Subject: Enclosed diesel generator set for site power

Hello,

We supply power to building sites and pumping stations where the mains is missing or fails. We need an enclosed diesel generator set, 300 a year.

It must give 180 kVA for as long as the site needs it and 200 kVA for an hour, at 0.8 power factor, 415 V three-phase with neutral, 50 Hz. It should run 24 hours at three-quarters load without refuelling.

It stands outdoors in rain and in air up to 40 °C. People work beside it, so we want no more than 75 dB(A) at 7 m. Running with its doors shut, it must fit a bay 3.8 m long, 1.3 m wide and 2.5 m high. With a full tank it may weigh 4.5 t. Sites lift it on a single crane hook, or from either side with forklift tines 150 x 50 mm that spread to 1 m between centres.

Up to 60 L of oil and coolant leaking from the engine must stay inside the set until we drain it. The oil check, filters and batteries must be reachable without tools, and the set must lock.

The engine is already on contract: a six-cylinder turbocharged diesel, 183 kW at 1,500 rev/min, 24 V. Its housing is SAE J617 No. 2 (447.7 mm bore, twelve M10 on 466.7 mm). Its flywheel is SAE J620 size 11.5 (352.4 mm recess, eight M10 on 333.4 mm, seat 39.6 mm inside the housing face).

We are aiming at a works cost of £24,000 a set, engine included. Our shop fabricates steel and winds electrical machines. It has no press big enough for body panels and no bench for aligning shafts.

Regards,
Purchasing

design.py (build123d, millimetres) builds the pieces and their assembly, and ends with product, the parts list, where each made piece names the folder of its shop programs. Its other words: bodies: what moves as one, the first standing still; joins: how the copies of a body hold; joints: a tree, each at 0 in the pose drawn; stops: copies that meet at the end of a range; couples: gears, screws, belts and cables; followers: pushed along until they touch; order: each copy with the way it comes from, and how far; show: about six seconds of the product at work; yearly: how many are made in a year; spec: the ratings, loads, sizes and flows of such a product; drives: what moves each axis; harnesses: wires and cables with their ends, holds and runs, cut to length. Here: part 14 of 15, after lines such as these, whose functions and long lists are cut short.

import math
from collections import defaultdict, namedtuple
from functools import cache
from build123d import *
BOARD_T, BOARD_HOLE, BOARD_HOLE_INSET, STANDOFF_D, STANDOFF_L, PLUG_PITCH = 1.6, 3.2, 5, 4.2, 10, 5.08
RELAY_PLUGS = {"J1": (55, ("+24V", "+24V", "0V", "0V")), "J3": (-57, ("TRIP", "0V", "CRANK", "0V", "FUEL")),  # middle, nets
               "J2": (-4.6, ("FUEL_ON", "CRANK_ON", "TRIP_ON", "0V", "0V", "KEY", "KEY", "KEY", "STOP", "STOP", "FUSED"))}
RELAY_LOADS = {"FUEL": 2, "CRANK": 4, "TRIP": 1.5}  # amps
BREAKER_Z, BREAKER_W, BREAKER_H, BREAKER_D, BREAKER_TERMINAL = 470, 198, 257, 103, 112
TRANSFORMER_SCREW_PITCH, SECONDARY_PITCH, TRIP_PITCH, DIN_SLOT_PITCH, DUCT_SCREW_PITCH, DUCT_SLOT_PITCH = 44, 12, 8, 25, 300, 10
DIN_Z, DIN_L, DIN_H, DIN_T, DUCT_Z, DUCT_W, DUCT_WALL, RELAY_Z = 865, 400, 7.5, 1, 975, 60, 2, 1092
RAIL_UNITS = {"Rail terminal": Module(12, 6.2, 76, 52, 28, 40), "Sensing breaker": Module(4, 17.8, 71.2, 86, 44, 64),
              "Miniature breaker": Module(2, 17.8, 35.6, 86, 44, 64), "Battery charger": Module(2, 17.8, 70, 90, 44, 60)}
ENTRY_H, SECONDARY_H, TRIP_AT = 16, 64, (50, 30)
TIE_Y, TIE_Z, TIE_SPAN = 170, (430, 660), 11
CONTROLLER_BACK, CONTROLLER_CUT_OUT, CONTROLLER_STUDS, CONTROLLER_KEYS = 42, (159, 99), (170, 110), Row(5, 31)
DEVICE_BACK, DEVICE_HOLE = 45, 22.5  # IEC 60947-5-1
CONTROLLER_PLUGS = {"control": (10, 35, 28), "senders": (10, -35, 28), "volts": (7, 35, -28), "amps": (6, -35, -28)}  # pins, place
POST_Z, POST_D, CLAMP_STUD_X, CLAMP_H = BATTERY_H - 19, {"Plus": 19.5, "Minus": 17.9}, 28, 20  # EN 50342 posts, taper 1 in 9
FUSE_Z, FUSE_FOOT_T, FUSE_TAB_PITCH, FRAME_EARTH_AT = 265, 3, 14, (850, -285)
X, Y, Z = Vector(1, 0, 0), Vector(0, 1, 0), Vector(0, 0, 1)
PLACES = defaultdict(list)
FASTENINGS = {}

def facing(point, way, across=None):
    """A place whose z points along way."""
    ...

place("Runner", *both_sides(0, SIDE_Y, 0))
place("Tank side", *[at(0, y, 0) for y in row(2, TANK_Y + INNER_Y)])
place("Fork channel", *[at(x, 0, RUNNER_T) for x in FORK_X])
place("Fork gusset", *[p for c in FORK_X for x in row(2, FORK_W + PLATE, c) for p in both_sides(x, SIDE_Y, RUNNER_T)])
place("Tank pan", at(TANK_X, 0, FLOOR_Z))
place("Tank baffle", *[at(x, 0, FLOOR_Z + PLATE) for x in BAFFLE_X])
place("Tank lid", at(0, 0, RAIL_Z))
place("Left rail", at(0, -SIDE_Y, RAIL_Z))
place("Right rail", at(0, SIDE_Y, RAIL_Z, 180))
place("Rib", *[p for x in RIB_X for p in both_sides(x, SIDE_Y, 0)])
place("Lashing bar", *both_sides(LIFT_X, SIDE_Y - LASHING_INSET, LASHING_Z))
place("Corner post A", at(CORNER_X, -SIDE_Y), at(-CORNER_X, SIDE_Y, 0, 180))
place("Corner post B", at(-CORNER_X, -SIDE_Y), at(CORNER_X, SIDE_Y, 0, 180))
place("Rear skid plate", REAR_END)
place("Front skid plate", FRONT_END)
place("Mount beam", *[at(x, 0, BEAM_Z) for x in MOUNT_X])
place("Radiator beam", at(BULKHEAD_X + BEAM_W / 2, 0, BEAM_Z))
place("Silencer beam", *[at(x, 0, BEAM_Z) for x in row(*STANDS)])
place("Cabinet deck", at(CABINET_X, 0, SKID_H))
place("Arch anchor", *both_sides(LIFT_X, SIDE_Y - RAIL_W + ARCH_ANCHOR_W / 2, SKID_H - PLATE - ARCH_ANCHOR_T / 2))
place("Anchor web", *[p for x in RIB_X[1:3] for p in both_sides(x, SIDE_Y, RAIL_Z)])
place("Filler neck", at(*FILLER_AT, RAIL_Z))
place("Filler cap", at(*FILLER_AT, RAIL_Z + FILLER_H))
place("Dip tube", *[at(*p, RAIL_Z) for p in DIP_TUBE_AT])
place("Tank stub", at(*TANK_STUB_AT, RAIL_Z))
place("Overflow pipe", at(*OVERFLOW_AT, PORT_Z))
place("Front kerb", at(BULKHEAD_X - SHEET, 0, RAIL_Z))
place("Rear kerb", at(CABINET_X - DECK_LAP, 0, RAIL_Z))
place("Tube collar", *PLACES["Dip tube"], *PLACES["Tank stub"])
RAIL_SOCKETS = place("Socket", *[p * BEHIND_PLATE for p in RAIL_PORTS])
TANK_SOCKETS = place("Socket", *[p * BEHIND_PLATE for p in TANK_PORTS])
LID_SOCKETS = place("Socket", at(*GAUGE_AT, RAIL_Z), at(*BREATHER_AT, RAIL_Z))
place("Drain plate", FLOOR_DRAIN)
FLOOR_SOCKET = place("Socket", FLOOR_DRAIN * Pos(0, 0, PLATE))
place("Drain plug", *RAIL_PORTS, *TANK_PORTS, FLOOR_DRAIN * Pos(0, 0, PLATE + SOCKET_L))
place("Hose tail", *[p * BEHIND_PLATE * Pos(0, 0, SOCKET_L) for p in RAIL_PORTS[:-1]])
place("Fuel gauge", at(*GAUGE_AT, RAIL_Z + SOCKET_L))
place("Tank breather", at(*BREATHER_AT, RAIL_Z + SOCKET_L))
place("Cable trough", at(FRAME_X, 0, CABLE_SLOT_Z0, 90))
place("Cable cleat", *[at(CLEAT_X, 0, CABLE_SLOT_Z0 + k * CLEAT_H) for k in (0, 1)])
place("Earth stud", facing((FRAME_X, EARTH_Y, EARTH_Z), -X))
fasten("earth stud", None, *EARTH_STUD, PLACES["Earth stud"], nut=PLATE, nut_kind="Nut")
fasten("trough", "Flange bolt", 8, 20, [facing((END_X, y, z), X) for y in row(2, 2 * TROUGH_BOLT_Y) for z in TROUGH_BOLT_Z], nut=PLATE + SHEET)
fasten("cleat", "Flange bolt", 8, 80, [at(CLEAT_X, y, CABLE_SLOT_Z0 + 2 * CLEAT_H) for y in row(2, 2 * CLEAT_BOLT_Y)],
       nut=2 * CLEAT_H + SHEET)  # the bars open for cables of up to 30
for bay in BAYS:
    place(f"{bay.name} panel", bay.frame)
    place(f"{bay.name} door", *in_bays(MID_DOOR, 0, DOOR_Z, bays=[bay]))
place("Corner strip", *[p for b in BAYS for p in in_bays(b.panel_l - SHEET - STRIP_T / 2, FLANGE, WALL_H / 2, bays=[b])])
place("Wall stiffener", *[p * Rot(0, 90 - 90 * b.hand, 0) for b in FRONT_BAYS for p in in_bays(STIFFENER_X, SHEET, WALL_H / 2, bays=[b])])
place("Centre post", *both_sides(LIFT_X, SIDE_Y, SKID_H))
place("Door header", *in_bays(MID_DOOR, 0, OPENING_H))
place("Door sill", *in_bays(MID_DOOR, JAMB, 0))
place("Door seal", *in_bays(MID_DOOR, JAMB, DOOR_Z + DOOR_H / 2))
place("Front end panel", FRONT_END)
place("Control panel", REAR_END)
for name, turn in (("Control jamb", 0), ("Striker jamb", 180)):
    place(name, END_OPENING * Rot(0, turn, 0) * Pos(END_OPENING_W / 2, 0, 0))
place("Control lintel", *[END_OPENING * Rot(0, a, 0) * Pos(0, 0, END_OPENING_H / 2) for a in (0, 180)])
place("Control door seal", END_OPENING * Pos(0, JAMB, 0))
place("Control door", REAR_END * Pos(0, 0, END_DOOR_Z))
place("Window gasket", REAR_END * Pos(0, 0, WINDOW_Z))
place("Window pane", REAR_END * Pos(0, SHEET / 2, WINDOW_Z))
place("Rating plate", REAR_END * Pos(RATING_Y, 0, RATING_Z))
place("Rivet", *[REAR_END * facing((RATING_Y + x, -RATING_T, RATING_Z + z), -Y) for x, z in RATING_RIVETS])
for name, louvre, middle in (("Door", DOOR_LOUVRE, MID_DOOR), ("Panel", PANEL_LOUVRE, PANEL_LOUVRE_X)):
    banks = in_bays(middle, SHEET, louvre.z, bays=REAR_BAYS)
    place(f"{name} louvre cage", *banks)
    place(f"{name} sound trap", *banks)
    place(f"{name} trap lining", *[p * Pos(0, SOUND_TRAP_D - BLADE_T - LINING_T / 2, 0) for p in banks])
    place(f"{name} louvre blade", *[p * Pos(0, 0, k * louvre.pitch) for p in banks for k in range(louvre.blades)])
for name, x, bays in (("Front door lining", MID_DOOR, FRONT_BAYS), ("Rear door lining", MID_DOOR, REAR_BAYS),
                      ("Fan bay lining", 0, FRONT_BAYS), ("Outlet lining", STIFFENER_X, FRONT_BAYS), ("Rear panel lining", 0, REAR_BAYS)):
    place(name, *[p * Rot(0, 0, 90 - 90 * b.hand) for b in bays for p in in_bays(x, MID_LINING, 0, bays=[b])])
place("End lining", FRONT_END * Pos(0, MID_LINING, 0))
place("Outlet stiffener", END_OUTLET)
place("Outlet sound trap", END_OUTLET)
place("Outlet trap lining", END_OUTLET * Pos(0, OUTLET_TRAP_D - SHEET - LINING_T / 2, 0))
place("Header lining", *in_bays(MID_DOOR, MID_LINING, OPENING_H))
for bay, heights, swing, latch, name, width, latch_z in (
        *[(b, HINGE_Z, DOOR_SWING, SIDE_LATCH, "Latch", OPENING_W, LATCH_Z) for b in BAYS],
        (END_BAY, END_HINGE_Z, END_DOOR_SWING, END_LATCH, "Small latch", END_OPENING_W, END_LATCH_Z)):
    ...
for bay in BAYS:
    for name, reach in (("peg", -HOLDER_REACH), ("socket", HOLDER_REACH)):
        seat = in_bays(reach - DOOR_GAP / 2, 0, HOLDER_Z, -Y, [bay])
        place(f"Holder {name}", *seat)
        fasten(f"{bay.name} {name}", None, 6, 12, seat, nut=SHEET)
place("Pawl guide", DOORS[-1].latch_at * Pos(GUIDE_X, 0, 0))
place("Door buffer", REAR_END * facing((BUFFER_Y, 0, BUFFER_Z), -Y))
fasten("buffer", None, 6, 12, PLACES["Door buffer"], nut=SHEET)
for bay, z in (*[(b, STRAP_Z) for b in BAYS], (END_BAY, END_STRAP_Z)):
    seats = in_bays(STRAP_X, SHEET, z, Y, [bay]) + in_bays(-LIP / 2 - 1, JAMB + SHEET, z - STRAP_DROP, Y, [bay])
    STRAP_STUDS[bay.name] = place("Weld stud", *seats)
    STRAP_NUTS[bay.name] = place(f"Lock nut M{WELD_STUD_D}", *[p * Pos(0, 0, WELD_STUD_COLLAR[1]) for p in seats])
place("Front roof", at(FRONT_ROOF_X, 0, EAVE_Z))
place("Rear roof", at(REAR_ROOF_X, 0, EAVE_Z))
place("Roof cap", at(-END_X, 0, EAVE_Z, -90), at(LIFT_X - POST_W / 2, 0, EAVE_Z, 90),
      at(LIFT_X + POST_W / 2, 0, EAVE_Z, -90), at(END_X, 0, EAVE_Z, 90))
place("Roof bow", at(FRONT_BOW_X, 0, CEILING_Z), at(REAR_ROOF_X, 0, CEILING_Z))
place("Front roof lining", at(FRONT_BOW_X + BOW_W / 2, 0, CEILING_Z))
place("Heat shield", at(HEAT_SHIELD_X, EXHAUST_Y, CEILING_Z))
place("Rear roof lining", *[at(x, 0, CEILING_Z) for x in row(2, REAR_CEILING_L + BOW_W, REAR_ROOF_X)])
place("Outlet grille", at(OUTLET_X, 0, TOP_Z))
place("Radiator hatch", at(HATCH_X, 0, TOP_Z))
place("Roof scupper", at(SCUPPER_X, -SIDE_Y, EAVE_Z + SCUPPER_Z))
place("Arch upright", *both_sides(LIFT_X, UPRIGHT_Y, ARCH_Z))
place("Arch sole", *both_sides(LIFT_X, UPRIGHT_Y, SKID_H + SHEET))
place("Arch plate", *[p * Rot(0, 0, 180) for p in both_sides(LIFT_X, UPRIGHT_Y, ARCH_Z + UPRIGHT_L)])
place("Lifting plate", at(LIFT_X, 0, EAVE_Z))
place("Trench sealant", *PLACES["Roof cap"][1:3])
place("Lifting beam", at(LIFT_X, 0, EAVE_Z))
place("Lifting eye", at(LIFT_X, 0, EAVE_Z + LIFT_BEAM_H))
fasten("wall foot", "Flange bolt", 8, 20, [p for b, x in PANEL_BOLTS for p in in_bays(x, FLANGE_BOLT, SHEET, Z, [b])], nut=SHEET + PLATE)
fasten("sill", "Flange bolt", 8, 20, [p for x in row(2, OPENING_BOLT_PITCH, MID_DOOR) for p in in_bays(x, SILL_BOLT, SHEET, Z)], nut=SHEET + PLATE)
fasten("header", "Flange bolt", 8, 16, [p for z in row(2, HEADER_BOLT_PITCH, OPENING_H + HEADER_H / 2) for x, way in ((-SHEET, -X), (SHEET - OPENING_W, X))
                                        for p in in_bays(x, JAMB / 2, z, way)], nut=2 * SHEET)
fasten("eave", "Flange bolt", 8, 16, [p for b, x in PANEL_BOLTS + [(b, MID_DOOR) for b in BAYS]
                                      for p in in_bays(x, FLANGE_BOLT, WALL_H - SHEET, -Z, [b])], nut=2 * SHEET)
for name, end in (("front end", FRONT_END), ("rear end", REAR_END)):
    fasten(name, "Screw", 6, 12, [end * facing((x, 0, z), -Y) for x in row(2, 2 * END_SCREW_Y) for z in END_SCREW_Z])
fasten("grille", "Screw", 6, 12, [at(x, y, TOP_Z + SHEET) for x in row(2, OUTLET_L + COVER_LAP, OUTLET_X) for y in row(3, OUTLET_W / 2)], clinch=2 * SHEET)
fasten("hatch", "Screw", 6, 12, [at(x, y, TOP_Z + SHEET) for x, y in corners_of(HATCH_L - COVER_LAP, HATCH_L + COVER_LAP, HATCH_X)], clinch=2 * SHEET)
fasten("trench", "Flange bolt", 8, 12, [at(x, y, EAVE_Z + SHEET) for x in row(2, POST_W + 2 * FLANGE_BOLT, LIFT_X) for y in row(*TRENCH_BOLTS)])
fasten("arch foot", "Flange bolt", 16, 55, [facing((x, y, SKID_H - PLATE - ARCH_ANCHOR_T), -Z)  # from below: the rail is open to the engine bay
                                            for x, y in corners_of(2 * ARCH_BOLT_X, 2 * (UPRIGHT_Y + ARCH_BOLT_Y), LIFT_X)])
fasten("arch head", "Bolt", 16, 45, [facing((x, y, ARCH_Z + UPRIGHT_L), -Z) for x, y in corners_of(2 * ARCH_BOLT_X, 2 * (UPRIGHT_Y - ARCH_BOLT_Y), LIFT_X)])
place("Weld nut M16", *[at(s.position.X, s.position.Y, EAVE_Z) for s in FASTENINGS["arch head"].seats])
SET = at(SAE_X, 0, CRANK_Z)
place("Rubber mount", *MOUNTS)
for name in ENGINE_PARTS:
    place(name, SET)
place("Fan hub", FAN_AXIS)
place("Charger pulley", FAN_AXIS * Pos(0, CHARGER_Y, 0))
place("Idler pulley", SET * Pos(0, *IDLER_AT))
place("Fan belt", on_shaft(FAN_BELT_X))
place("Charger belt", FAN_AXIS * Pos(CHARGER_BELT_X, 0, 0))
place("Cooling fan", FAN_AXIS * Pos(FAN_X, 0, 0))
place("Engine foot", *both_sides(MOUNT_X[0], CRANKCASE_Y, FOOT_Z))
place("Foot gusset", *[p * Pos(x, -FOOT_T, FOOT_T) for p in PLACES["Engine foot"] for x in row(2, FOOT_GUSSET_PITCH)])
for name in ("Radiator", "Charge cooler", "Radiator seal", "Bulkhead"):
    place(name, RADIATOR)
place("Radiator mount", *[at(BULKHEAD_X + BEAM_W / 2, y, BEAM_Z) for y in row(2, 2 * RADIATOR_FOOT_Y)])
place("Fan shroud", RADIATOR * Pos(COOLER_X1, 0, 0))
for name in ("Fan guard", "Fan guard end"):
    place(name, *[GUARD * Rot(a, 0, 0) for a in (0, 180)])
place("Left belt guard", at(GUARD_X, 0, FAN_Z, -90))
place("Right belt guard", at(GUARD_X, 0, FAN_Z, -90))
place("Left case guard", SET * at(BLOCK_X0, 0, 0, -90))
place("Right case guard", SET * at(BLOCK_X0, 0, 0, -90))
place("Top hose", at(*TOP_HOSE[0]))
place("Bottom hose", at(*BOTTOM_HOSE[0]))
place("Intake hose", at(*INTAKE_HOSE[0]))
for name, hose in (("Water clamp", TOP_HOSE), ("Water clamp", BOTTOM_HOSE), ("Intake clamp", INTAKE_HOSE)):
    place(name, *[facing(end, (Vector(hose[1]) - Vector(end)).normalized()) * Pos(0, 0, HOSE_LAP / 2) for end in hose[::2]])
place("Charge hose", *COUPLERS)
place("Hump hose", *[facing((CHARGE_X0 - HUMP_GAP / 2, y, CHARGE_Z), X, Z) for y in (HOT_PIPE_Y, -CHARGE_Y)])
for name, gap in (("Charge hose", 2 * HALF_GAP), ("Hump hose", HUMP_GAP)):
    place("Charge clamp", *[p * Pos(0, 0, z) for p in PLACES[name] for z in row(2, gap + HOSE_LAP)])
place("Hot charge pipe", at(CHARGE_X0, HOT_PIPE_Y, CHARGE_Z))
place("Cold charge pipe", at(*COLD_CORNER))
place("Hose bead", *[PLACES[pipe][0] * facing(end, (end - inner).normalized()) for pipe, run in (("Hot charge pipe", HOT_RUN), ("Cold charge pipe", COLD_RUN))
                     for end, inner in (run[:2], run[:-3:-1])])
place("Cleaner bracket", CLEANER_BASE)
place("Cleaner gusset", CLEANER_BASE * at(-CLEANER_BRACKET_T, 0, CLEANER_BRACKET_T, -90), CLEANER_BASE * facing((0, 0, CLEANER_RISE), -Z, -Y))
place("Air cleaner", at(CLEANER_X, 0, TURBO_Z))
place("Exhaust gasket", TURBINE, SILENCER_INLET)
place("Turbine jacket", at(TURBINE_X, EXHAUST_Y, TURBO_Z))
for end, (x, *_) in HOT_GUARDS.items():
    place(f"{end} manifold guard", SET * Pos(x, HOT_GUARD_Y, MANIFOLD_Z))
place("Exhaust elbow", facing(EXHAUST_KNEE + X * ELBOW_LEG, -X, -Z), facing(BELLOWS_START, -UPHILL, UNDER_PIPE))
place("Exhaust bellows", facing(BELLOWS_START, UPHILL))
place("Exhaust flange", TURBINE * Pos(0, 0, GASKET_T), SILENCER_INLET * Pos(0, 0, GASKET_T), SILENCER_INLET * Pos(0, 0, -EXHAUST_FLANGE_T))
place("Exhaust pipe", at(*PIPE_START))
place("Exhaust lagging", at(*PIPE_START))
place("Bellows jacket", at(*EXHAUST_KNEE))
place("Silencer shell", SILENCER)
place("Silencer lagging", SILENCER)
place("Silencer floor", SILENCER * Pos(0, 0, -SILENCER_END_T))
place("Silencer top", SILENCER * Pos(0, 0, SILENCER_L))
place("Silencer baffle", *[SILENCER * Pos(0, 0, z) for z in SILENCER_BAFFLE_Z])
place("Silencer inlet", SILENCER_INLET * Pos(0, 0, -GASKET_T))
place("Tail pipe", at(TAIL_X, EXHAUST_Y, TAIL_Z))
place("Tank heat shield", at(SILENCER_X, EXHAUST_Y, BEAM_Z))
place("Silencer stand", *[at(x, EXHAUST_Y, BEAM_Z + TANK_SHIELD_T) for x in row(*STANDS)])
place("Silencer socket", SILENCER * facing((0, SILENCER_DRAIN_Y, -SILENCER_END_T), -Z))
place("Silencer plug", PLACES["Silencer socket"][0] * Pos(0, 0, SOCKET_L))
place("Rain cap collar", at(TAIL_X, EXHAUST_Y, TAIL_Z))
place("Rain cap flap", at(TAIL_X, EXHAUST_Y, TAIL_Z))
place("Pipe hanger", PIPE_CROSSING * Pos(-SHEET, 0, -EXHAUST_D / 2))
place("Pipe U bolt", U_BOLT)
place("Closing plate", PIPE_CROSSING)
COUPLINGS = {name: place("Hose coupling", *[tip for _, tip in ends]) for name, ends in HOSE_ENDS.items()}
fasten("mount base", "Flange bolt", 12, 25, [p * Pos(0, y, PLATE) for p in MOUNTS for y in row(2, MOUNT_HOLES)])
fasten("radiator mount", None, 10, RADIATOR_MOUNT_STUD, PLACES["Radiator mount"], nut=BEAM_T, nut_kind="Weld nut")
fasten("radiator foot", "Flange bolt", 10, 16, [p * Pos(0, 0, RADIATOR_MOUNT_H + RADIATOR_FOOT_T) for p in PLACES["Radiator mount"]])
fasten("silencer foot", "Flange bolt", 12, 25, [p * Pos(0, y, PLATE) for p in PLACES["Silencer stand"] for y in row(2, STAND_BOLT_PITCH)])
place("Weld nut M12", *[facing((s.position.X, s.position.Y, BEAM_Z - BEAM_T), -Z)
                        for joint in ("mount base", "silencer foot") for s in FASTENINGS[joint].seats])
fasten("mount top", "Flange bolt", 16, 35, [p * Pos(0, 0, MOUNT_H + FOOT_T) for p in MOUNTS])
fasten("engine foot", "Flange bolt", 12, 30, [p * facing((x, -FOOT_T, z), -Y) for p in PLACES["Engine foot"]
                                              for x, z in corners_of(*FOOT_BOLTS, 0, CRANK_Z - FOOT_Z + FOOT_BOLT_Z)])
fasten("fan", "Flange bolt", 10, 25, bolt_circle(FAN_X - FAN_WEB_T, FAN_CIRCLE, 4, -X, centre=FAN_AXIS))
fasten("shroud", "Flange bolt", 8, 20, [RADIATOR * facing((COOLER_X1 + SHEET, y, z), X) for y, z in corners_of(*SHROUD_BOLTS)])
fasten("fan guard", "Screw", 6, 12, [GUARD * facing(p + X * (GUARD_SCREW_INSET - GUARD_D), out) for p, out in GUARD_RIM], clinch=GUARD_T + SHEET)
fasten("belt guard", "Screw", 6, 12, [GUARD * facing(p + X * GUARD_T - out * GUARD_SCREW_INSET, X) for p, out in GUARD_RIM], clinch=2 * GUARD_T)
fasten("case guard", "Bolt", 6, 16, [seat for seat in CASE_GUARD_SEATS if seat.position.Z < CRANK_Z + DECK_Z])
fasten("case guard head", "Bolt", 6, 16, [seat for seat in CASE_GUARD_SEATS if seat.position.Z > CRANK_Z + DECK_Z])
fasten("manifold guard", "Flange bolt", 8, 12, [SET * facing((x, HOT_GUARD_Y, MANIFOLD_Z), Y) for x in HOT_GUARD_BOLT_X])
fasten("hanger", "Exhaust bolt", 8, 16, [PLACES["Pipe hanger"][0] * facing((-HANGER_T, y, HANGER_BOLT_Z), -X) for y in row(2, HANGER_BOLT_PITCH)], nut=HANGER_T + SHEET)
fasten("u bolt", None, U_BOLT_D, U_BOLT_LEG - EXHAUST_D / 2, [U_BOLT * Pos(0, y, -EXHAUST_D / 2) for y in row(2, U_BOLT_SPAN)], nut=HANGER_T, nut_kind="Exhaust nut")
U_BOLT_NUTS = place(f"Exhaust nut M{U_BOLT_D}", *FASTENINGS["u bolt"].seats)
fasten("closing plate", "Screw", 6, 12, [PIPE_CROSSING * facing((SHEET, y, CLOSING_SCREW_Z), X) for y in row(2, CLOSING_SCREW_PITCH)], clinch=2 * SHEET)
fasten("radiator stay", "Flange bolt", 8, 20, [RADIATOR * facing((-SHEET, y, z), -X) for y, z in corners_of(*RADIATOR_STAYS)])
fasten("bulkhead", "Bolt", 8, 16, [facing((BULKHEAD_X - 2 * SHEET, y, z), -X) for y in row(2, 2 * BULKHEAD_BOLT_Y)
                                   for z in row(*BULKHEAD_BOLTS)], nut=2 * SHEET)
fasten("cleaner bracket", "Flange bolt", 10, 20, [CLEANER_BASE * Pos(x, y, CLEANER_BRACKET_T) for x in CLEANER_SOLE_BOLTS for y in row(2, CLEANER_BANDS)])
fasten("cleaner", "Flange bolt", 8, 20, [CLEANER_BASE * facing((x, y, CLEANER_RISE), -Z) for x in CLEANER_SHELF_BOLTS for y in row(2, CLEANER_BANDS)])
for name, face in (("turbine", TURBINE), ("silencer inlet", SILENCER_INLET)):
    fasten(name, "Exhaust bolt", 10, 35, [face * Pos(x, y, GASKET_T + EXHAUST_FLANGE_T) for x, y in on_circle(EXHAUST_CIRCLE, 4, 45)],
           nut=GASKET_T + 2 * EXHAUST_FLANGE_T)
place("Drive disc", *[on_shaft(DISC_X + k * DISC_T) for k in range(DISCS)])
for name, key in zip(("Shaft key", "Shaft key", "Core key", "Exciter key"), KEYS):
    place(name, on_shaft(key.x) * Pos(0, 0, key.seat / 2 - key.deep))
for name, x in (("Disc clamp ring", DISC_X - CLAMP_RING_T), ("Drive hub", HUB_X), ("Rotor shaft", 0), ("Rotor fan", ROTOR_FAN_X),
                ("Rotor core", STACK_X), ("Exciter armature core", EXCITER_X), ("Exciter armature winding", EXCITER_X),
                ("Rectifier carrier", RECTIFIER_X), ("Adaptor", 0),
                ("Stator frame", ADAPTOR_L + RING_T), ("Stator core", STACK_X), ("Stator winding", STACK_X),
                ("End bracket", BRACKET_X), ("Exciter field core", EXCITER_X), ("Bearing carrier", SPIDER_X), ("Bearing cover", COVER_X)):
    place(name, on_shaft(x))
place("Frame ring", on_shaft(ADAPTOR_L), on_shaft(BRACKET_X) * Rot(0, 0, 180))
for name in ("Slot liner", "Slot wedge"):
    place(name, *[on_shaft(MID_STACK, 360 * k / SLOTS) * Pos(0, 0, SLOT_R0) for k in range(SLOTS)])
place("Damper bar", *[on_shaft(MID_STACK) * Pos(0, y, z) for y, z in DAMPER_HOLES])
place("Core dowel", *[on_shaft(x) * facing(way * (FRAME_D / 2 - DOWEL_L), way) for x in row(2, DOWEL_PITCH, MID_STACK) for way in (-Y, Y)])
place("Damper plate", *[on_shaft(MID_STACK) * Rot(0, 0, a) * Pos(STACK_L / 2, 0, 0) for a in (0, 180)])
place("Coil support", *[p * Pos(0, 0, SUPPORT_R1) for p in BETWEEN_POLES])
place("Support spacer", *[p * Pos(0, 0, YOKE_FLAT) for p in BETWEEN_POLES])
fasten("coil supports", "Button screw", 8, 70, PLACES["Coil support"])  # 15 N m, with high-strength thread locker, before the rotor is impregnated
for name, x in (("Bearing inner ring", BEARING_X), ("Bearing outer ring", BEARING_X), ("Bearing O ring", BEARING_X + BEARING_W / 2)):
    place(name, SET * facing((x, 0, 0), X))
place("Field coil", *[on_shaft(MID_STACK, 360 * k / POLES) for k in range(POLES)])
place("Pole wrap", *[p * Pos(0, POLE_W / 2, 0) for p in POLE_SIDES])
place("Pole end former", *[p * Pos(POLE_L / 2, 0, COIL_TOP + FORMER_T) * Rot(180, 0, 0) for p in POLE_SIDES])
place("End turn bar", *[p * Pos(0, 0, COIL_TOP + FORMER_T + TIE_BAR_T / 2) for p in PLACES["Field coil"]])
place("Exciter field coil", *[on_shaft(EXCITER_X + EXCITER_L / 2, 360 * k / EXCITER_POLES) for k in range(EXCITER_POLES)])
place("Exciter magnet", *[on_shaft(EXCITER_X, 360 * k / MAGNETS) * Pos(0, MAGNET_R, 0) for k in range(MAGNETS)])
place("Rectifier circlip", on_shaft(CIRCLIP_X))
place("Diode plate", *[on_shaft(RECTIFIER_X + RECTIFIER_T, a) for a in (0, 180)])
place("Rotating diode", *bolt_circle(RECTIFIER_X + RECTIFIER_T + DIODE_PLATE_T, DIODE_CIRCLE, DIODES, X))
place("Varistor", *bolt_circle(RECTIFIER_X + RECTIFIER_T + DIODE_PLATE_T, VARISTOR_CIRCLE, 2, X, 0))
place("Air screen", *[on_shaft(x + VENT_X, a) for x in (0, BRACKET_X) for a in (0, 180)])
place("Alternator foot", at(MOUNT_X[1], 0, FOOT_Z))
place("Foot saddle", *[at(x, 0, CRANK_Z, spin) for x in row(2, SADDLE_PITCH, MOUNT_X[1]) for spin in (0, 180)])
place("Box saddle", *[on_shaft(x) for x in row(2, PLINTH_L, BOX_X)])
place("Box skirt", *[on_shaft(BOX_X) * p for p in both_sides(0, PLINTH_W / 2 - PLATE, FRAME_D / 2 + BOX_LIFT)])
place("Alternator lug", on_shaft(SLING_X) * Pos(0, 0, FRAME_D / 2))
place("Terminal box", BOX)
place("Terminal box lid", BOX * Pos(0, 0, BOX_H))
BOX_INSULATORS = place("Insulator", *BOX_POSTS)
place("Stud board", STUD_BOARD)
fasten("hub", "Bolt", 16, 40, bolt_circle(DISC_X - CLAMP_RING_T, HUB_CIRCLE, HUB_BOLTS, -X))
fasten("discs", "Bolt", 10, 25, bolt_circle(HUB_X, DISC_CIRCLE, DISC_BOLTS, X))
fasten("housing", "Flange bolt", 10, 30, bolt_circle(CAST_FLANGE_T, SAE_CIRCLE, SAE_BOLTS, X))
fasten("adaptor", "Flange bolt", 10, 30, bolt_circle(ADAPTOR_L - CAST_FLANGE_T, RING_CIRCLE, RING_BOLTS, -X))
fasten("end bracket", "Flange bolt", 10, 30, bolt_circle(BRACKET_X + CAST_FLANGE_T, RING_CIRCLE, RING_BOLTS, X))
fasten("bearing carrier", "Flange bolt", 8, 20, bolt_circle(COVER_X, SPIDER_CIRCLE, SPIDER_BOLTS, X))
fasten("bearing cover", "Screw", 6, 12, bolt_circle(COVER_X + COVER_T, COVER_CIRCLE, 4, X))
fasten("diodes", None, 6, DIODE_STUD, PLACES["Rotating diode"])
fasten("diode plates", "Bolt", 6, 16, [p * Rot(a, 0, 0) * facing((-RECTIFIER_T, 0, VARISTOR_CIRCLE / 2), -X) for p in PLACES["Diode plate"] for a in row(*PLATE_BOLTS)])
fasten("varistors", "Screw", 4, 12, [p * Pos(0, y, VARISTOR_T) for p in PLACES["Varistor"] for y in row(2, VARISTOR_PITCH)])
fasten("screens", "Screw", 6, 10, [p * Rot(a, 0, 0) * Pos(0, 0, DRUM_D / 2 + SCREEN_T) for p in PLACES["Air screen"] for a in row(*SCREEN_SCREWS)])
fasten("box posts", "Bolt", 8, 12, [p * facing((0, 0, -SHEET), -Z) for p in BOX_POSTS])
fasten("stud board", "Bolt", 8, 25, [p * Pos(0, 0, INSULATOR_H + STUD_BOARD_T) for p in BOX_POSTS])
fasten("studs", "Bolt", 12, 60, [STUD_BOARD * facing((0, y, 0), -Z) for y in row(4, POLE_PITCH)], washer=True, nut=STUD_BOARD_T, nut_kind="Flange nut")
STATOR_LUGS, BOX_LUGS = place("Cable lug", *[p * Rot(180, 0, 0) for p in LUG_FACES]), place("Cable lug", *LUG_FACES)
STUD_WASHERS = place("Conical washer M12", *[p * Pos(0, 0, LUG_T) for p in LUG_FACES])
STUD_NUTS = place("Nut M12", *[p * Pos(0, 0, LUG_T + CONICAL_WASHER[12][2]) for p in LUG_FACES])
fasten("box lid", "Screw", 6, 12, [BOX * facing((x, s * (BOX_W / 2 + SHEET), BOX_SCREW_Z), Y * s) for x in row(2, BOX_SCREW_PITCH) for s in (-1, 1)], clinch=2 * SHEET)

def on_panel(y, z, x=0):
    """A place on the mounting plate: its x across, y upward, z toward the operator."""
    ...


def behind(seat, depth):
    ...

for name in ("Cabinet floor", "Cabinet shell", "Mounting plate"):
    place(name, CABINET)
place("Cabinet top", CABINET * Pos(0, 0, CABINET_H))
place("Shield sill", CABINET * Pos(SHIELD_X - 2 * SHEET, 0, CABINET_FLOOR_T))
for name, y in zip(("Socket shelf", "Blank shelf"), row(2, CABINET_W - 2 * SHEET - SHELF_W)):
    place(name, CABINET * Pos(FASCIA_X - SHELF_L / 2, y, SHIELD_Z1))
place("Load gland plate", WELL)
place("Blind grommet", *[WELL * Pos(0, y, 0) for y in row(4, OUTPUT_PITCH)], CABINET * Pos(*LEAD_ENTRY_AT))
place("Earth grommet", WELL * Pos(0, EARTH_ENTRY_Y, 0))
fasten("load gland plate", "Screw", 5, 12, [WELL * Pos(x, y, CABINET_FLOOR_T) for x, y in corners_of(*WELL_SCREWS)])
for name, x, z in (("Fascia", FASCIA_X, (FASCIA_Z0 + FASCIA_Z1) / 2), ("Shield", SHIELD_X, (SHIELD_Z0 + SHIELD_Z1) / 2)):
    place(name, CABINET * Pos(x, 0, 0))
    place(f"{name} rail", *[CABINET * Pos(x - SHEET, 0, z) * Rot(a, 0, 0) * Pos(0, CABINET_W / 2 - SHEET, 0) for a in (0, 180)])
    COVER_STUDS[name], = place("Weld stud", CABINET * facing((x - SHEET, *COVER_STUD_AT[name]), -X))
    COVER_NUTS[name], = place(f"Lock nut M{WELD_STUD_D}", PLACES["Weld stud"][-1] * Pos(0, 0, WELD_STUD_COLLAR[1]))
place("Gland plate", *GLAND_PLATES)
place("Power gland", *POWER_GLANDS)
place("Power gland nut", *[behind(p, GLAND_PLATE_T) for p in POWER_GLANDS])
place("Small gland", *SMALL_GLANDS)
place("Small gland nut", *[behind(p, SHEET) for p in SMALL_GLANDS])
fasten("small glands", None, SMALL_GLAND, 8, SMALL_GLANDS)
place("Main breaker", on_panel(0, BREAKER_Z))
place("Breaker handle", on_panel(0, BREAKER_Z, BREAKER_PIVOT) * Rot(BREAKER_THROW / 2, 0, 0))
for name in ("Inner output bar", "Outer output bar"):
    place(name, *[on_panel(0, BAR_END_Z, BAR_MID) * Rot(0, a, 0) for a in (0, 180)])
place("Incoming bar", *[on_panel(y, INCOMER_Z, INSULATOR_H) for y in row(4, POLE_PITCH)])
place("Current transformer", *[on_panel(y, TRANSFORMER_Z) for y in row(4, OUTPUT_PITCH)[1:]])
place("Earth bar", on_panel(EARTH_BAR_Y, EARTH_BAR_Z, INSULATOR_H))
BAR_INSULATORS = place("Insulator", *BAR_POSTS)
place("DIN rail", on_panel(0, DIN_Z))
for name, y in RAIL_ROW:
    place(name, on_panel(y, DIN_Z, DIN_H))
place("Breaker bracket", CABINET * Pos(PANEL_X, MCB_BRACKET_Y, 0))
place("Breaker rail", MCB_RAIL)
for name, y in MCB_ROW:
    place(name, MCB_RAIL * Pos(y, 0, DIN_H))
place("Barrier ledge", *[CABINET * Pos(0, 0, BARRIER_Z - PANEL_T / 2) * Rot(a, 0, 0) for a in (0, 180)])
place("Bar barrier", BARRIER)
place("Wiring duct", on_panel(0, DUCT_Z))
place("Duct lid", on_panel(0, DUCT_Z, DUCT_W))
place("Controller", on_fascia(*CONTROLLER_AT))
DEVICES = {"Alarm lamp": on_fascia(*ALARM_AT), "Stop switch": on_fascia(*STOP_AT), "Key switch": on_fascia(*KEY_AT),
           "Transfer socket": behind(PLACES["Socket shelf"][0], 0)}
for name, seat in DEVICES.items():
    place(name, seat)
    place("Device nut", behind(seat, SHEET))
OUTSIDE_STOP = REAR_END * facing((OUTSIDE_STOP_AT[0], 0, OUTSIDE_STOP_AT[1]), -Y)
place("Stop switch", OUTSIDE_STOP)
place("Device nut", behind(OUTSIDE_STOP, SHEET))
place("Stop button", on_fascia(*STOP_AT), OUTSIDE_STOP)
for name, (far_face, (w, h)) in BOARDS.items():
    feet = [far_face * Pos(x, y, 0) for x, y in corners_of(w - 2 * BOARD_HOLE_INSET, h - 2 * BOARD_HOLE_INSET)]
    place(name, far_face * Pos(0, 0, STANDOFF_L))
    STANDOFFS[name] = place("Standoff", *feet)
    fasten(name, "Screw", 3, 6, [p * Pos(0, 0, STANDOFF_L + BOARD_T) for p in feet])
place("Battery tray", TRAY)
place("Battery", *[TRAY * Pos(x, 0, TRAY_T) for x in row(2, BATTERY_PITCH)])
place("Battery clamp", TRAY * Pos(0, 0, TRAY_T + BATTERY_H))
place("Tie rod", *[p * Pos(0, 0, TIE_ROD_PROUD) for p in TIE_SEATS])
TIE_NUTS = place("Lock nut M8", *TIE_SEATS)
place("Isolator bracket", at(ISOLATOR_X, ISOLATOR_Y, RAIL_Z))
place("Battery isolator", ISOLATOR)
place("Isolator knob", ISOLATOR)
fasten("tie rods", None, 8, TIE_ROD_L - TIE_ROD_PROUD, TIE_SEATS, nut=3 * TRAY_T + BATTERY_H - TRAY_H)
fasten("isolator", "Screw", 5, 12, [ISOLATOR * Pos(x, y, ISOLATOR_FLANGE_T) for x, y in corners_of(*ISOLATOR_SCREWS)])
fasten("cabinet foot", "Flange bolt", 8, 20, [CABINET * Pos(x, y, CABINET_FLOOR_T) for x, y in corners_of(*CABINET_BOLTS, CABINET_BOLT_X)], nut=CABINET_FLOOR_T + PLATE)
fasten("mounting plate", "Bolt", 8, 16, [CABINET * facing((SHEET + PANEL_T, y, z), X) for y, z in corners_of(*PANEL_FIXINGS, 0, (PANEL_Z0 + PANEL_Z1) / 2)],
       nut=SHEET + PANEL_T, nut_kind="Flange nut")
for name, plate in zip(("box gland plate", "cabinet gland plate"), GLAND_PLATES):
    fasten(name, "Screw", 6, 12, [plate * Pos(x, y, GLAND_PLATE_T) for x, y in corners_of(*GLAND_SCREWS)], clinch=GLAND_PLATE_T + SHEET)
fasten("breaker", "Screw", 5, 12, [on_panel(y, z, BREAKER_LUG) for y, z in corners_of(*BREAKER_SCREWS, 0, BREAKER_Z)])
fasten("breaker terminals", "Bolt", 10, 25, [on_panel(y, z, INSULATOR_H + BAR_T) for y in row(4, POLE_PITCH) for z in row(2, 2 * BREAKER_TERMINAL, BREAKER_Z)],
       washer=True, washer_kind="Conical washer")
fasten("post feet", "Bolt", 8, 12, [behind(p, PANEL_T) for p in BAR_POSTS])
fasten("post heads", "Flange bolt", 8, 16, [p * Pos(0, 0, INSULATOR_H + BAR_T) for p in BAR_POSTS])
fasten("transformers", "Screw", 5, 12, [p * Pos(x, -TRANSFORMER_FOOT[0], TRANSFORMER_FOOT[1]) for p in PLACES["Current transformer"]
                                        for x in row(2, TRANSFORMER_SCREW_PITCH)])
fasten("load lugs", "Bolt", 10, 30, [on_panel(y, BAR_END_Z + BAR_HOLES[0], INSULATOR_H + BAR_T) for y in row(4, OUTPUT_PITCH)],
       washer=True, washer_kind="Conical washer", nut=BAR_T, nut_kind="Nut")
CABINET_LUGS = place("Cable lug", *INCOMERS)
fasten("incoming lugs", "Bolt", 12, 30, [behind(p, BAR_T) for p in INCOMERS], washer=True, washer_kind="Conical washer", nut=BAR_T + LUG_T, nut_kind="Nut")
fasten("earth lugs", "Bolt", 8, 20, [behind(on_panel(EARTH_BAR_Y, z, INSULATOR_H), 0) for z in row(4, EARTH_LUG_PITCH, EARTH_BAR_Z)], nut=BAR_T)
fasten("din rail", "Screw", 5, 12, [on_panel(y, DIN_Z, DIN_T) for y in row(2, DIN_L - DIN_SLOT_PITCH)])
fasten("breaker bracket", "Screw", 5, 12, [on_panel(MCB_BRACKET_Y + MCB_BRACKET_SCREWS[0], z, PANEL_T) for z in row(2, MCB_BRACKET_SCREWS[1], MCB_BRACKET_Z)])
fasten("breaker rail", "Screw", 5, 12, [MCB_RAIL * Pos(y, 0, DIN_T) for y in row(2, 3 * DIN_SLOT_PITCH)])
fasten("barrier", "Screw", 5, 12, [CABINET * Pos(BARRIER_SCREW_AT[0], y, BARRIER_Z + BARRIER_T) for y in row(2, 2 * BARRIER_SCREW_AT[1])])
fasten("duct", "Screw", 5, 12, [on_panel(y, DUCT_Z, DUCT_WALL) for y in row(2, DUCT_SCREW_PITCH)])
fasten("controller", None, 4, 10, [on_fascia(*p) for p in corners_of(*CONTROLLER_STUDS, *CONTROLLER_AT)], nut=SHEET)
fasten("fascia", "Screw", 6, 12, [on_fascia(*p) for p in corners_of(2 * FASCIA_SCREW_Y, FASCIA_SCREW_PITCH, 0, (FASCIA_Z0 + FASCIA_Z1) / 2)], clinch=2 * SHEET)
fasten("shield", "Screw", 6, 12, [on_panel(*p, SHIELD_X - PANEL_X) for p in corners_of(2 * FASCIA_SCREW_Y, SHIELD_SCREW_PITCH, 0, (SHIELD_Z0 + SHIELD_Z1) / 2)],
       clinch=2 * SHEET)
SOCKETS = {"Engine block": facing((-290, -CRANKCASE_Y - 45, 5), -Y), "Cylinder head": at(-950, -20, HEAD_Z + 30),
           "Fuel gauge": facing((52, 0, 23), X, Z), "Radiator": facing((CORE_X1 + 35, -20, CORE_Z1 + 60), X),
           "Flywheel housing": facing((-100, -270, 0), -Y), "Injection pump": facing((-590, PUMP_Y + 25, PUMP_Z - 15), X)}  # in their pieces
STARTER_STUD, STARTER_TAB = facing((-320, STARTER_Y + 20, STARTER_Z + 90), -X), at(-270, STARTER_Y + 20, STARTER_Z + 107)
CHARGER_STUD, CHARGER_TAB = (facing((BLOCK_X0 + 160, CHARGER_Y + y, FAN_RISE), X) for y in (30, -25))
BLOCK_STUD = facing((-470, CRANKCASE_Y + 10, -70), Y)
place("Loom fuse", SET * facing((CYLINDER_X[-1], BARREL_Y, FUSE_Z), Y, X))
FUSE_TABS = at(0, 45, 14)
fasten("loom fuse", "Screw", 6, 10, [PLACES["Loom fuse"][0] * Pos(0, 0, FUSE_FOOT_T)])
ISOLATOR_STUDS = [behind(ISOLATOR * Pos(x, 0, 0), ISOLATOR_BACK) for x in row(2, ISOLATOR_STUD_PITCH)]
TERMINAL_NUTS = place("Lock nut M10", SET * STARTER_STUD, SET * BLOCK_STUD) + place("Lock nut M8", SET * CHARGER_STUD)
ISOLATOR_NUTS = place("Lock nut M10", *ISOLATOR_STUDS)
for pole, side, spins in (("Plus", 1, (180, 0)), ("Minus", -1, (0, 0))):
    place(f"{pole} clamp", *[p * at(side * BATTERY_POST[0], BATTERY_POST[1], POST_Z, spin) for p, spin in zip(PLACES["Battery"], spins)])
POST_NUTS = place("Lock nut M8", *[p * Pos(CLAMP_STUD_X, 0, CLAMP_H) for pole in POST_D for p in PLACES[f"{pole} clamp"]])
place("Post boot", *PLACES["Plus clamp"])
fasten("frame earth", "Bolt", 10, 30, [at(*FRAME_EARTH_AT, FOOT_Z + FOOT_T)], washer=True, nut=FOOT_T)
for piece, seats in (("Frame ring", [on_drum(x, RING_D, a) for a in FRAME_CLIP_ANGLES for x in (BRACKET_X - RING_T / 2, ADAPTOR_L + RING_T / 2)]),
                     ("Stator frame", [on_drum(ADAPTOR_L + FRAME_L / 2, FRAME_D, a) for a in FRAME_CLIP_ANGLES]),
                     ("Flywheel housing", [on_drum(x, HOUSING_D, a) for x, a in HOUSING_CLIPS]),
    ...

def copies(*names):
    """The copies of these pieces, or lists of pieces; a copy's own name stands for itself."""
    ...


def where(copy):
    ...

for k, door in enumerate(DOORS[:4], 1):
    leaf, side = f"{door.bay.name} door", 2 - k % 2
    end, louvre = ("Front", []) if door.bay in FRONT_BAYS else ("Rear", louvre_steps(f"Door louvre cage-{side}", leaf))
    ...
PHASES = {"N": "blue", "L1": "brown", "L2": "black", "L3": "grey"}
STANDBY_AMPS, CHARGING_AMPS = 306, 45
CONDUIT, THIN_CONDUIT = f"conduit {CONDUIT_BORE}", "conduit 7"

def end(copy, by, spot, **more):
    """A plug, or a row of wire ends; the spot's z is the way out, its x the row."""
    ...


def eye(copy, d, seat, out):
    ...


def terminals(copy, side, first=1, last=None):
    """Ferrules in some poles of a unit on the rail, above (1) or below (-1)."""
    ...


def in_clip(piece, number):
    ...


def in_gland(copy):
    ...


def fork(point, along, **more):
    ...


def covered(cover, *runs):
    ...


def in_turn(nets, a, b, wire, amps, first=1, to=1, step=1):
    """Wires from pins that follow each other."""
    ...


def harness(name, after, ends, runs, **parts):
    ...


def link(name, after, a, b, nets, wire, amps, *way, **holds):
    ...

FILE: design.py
# Batteries. The cables are listed with the charging current; they also carry 500 A for the seconds of cranking
POSTS = {copy: eye(copy, 8, where(copy) * Pos(CLAMP_STUD_X, 0, CLAMP_H), way) for copy, way in zip(copies("Plus clamp", "Minus clamp"), (2 * X - Y, X, X, -2 * X - Y))}
link("Battery minus", "Duct lid-1", POSTS["Minus clamp-1"], eye("Engine block-1", 10, SET * BLOCK_STUD, -Z), "BATTERY-", "50 mm2 flex black", CHARGING_AMPS,
     345, (-135, 380, 695), (-118, 270, 740))
link("Battery link", "Minus clamp-2", POSTS["Plus clamp-1"], POSTS["Minus clamp-2"], "12V", "50 mm2 flex black", CHARGING_AMPS, 107)
link("Battery plus", "Duct lid-1", POSTS["Plus clamp-2"], eye("Battery isolator-1", 10, ISOLATOR_STUDS[1], -X), "POST+", "50 mm2 flex red", CHARGING_AMPS, 210)
harness("Starter cable", "Duct lid-1", {"a": eye("Battery isolator-1", 10, ISOLATOR_STUDS[0], Z), "b": eye("Starter-1", 10, SET * STARTER_STUD, (0, 2, -1))},
        covered(CONDUIT, ["a", 365, (550, 275, 800), "clip", 480, (190, 280, 800), (60, 345, 890), "b"]), holds={"clip": in_clip("Flywheel housing", 3)},
        wires=[["BATTERY+", "a.1", "b.1", "50 mm2 flex red", CHARGING_AMPS]])


# The two looms run from the cabinet along the alternator to the engine
def along_the_alternator(side):
    return {"gland": in_gland(f"Small gland-{side}"), "rear ring": in_clip("Frame ring", 2 * side - 1), "frame": in_clip("Stator frame", side),
            "front ring": in_clip("Frame ring", 2 * side), "housing": in_clip("Flywheel housing", side)}


TRUNK = ["gland", 430, "rear ring", 297, "frame", 297, "front ring"]
SENDERS = {"oil": "Engine block", "water": "Cylinder head", "tank": "Fuel gauge", "level": "Radiator", "speed": "Flywheel housing"}
SENDER_NETS = [name.upper() + sign for name in SENDERS for sign in "+-"]

harness("Engine loom", FASTENINGS["frame earth"].nuts[0],
        {"X1": terminals("Rail terminal-1", -1),
         **{name: end(f"{piece}-1", "Deutsch 2", PLACES[piece][0] * SOCKETS[piece]) for name, piece in {**SENDERS, "solenoid": "Injection pump"}.items()}},
        [*covered(CONDUIT, ["X1", 211, (1450, -220, 1395), *TRUNK, 111, "down", 106, "housing", 71, "up", 143, "side", 134, "block 1", 134, "block 2", 267, "solenoid"],
                  ["up", 320, "head", 460, (225, -60, 1490), (150, -25, 1545), "cover 1", 375, "cover 2", 104, "front"]),
         *covered(THIN_CONDUIT, ["down", 670, (400, -300, 960), (390, -335, 690), "tank"], ["up", 245, (240, -295, 1030), (250, -340, 960), "speed"],
                  ["side", 170, (85, -275, 960), "oil"], ["front", 145, "water"], ["front", 415, (-600, 10, 1715), "hose", 145, "level"])],
        holds={**along_the_alternator(1), "down": fork((420, -205, 1098), X), "up": fork((255, -222, 1066), X), "side": fork((130, -205, 1015), (1, -0.2, 0.5)),
               "block 1": in_clip("Engine block", 1), "block 2": in_clip("Engine block", 2), "head": in_clip("Cylinder head", 1),
               "cover 1": in_clip("Rocker cover", 1), "cover 2": in_clip("Rocker cover", 2), "front": fork((-490, -25, 1535), X),
               "hose": fork((-775, 24.5, 1760), X, by="tape", on="Top hose-1")},
        wires=[*[wire for k, name in enumerate(list(SENDERS)[:4]) for wire in in_turn(SENDER_NETS[2 * k:2 * k + 2], "X1", name, "0.75 mm2 flex white", 0.1, 2 * k + 1)],
               *in_turn(("FUEL", "0V"), "X1", "solenoid", "1 mm2 flex blue", RELAY_LOADS["FUEL"], 11)],
        cables=[{"kind": "2x0.5 screened cable", "from": "X1", "to": "speed", "cores": [["SPEED+", "9", "1", "red", 0.01], ["SPEED-", "10", "2", "black", 0.01]]}])
harness("Starter loom", FASTENINGS["frame earth"].nuts[0],
        {"Q1": terminals("Miniature breaker-1", -1), "X2": terminals("Rail terminal-2", -1, 9, 10), "relay": end("Starter-1", "spade 6.3", SET * STARTER_TAB),
         "stud": eye("Starter-1", 10, SET * STARTER_STUD, Z), "block": eye("Engine block-1", 10, SET * BLOCK_STUD, Z),
         "output": eye("Charging alternator-1", 8, SET * CHARGER_STUD, -Z), "lamp": end("Charging alternator-1", "spade 6.3", SET * CHARGER_TAB),
         "fuse": end("Loom fuse-1", "spade 6.3", where("Loom fuse-1") * FUSE_TABS, pitch=FUSE_TAB_PITCH)},
        [["Q1", 335, (1580, -95, 1475), (1490, 30, 1400), "split"], ["X2", 130, "split"], ["crank", 100, "relay"], ["starter", 94, "stud"], ["starter", 325, (-90, 195, 990), "block"],
         ["charge", 145, "output"], ["charge", 135, "lamp"], ["crank", 105, "fuse"],
         *covered(CONDUIT, ["split", 212, *TRUNK, 250, "housing", 156, "crank", 90, "starter", 335, "filter", 125, "charge"])],
        holds={**along_the_alternator(2), "split": fork((1455, 110, 1385), Y), "crank": fork((140, 225, 1080), X), "starter": fork((50, 225, 1080), X),
               "filter": in_clip("Engine block", 3), "charge": fork((-380, 265, 1165), X)},
        wires=[["BATTERY+", "stud.1", "output.1", "16 mm2 flex red", CHARGING_AMPS], ["BATTERY+", "stud.1", "fuse.1", "2.5 mm2 flex red", 8],
               ["LOOM+", "fuse.2", "Q1.1", "2.5 mm2 flex red", 8], ["BATTERY-", "block.1", "Q1.2", "2.5 mm2 flex black", 8],
               ["CHARGING", "X2.1", "lamp.1", "1 mm2 flex yellow", 0.2], ["CRANK", "X2.2", "relay.1", "1.5 mm2 flex blue", RELAY_LOADS["CRANK"]]])

# In the cabinet
AMPS_NETS = [f"{phase}S{k}" for phase in list(PHASES)[1:] for k in (1, 2)]
harness("Transformer loom", FASTENINGS["Relay board"].screws[-1],
        {"X2": terminals("Rail terminal-2", -1, 1, 8), "trip": end("Main breaker-1", "ferrule", where("Main breaker-1") * facing((BREAKER_W / 2, *TRIP_AT), X), pitch=TRIP_PITCH),
         **{f"T{k}": end(copy, "ferrule", where(copy) * facing((0, 18, SECONDARY_H), Y), pitch=SECONDARY_PITCH)
            for k, copy in enumerate(copies("Current transformer"), 1)}},
        [["T1", 140, "two"], ["T2", 56, "two"], ["T3", 61, "three"], ["trip", 95, "four"],
         *covered("spiral", ["two", 80, "three", 130, "tie 1", 145, "four", 95, "tie 2", 325, (1433, TIE_Y, 1358), (1433, 130, 1400), (1436, 40, 1395), "X2"])],
        holds={"two": fork((1489, 75, 935), Y), "three": fork((1485, 150, 945), (-0.3, 1, 0.5)), "four": fork((1434, TIE_Y, 1190), Z),
               **{f"tie {k}": fork(on_panel(TIE_Y, z, 7).position, Z, tie="Mounting plate-1") for k, z in enumerate(TIE_Z, 1)}},
        wires=[*[wire for k in range(3) for wire in in_turn(AMPS_NETS[2 * k:2 * k + 2], "X2", f"T{k + 1}", "2.5 mm2 flex grey", 4, 2 * k + 1)],
               *in_turn(("TRIP", "0V"), "X2", "trip", "1 mm2 flex blue", RELAY_LOADS["TRIP"], 7)])
IN_DUCT = {"left": -200, "d1": -150, "d2": -65, "d3": 0, "d4": 60, "d5": 158, "right": 200}
CONTROL_WIRE, FEED_WIRE, MAINS_WIRE = "1 mm2 flex blue", "1.5 mm2 flex blue", "1.5 mm2 600 V orange"
harness("Panel harness", FASTENINGS["Relay board"].screws[-1],
        {**{name: terminals(copy, 1) for name, copy in zip(("X1", "X2", "Q3", "Q1", "Q2", "charger"), copies(*RAIL_UNITS))},
         **{plug: {"board": "Relay board-1", "ref": plug} for plug in RELAY_PLUGS},
         **{name: end("Controller-1", f"pluggable {PLUG_PITCH} {pins}", behind(where("Controller-1") * Pos(x, y, 0), CONTROLLER_BACK))
            for name, (pins, x, y) in CONTROLLER_PLUGS.items()},
         **{name: end(f"{piece}-1", "ferrule", behind(PLACES[piece][0], DEVICE_BACK), pitch=pitch)
            for name, piece, pitch in zip(("alarm", "stop", "key", "socket"), DEVICES, (9, 9, 9, 4.5))},
         "outside": end("Stop switch-2", "ferrule", behind(OUTSIDE_STOP, DEVICE_BACK), pitch=9)},
        [{"via": ["left", 50, "d1", 85, "d2", 65, "d3", 60, "d4", 98, "d5", 42, "right"], "in": "Wiring duct-1"},
         ["d1", 85, "X1"], ["d2", 65, "J3"], ["d3", 85, "X2"], ["d3", 65, "J2"], ["d4", 65, "J1"], ["d5", 65, "charger"],
         ["b1", 70, "Q3"], ["b2", 59, "Q1"], ["b2", 90, "Q2"], *covered("spiral", ["left", 155, (1490, -240, 1615), "b1", 68, "b2"]),
         *covered("spiral", ["left", 280, (1500, -280, 1580), (1570, -305, 1520), "socket"], ["right", 155, (1490, 275, 1590), "f1", 68, "f2", 73, "f3"]),
         *covered(CONDUIT, ["left", 115, "side", 510, (1310, -338, 1590), (1400, -400, 1575), "outside"]), ["f1", 59, "key"], ["f1", 140, "stop"], ["f2", 75, "control"], ["f2", 70, "volts"], ["f2", 135, "alarm"], ["f3", 75, "senders"], ["f3", 75, "amps"]],
        holds={**{name: fork(on_panel(y, DUCT_Z, DUCT_W / 2).position, Y) for name, y in IN_DUCT.items()},
               "side": {**in_gland("Small gland-3"), "after": "@switch panel"}, "b1": fork((1560, -205, 1650), Y), "b2": fork((1565, -140, 1655), Y),
               "f1": fork((1530, 235, 1595), Y), "f2": fork((1525, 170, 1600), Y), "f3": fork((1525, 100, 1605), Y)},
        wires=[*in_turn(SENDER_NETS, "X1", "senders", "0.75 mm2 flex white", 0.1), *in_turn(AMPS_NETS, "X2", "amps", "2.5 mm2 flex grey", 4),
               *in_turn([f"{net}V" for net in PHASES], "Q3", "volts", "1 mm2 600 V black", 0.1, step=2),
               *in_turn(("MAINS L", "MAINS N"), "socket", "Q2", MAINS_WIRE, 0.5), *in_turn(("START+", "START-"), "socket", "control", CONTROL_WIRE, 0.1, 3, 9),
               *in_turn(("+24V", "0V"), "Q1", "J1", FEED_WIRE, 8, step=2), *in_turn(("+24V", "0V"), "charger", "J1", FEED_WIRE, 3, to=2, step=2),
               *in_turn(("FUEL_ON", "CRANK_ON", "TRIP_ON", "0V"), "J2", "control", CONTROL_WIRE, 0.2), *in_turn(("KEY", "STOP"), "control", "J2", CONTROL_WIRE, 0.2, 5, 8, 2),
               *in_turn(("KEY", "FUSED"), "key", "J2", FEED_WIRE, 8, to=6, step=5), ["KEY", "stop.1", "J2.7", FEED_WIRE, 6],
               ["LOOP", "stop.2", "outside.1", FEED_WIRE, 6], ["STOP", "outside.2", "J2.9", FEED_WIRE, 6],  # the two stops in series
               *in_turn(("FUEL", "0V"), "X1", "J3", CONTROL_WIRE, RELAY_LOADS["FUEL"], 11, 5, -1), *in_turn(("TRIP", "0V"), "X2", "J3", CONTROL_WIRE, RELAY_LOADS["TRIP"], 7),
               ["CRANK", "X2.10", "J3.3", FEED_WIRE, RELAY_LOADS["CRANK"]], ["CHARGING", "X2.9", "control.8", CONTROL_WIRE, 0.2],
               ["ALARM", "control.7", "alarm.1", CONTROL_WIRE, 0.1], ["0V", "J2.5", "alarm.2", CONTROL_WIRE, 0.1]])
link("Charger supply", FASTENINGS["Relay board"].screws[-1], terminals("Miniature breaker-2", -1), terminals("Battery charger-1", -1),
     "CHARGER_L CHARGER_N", MAINS_WIRE, 0.5, 345, (1580, -50, 1480), (1490, 120, 1415))
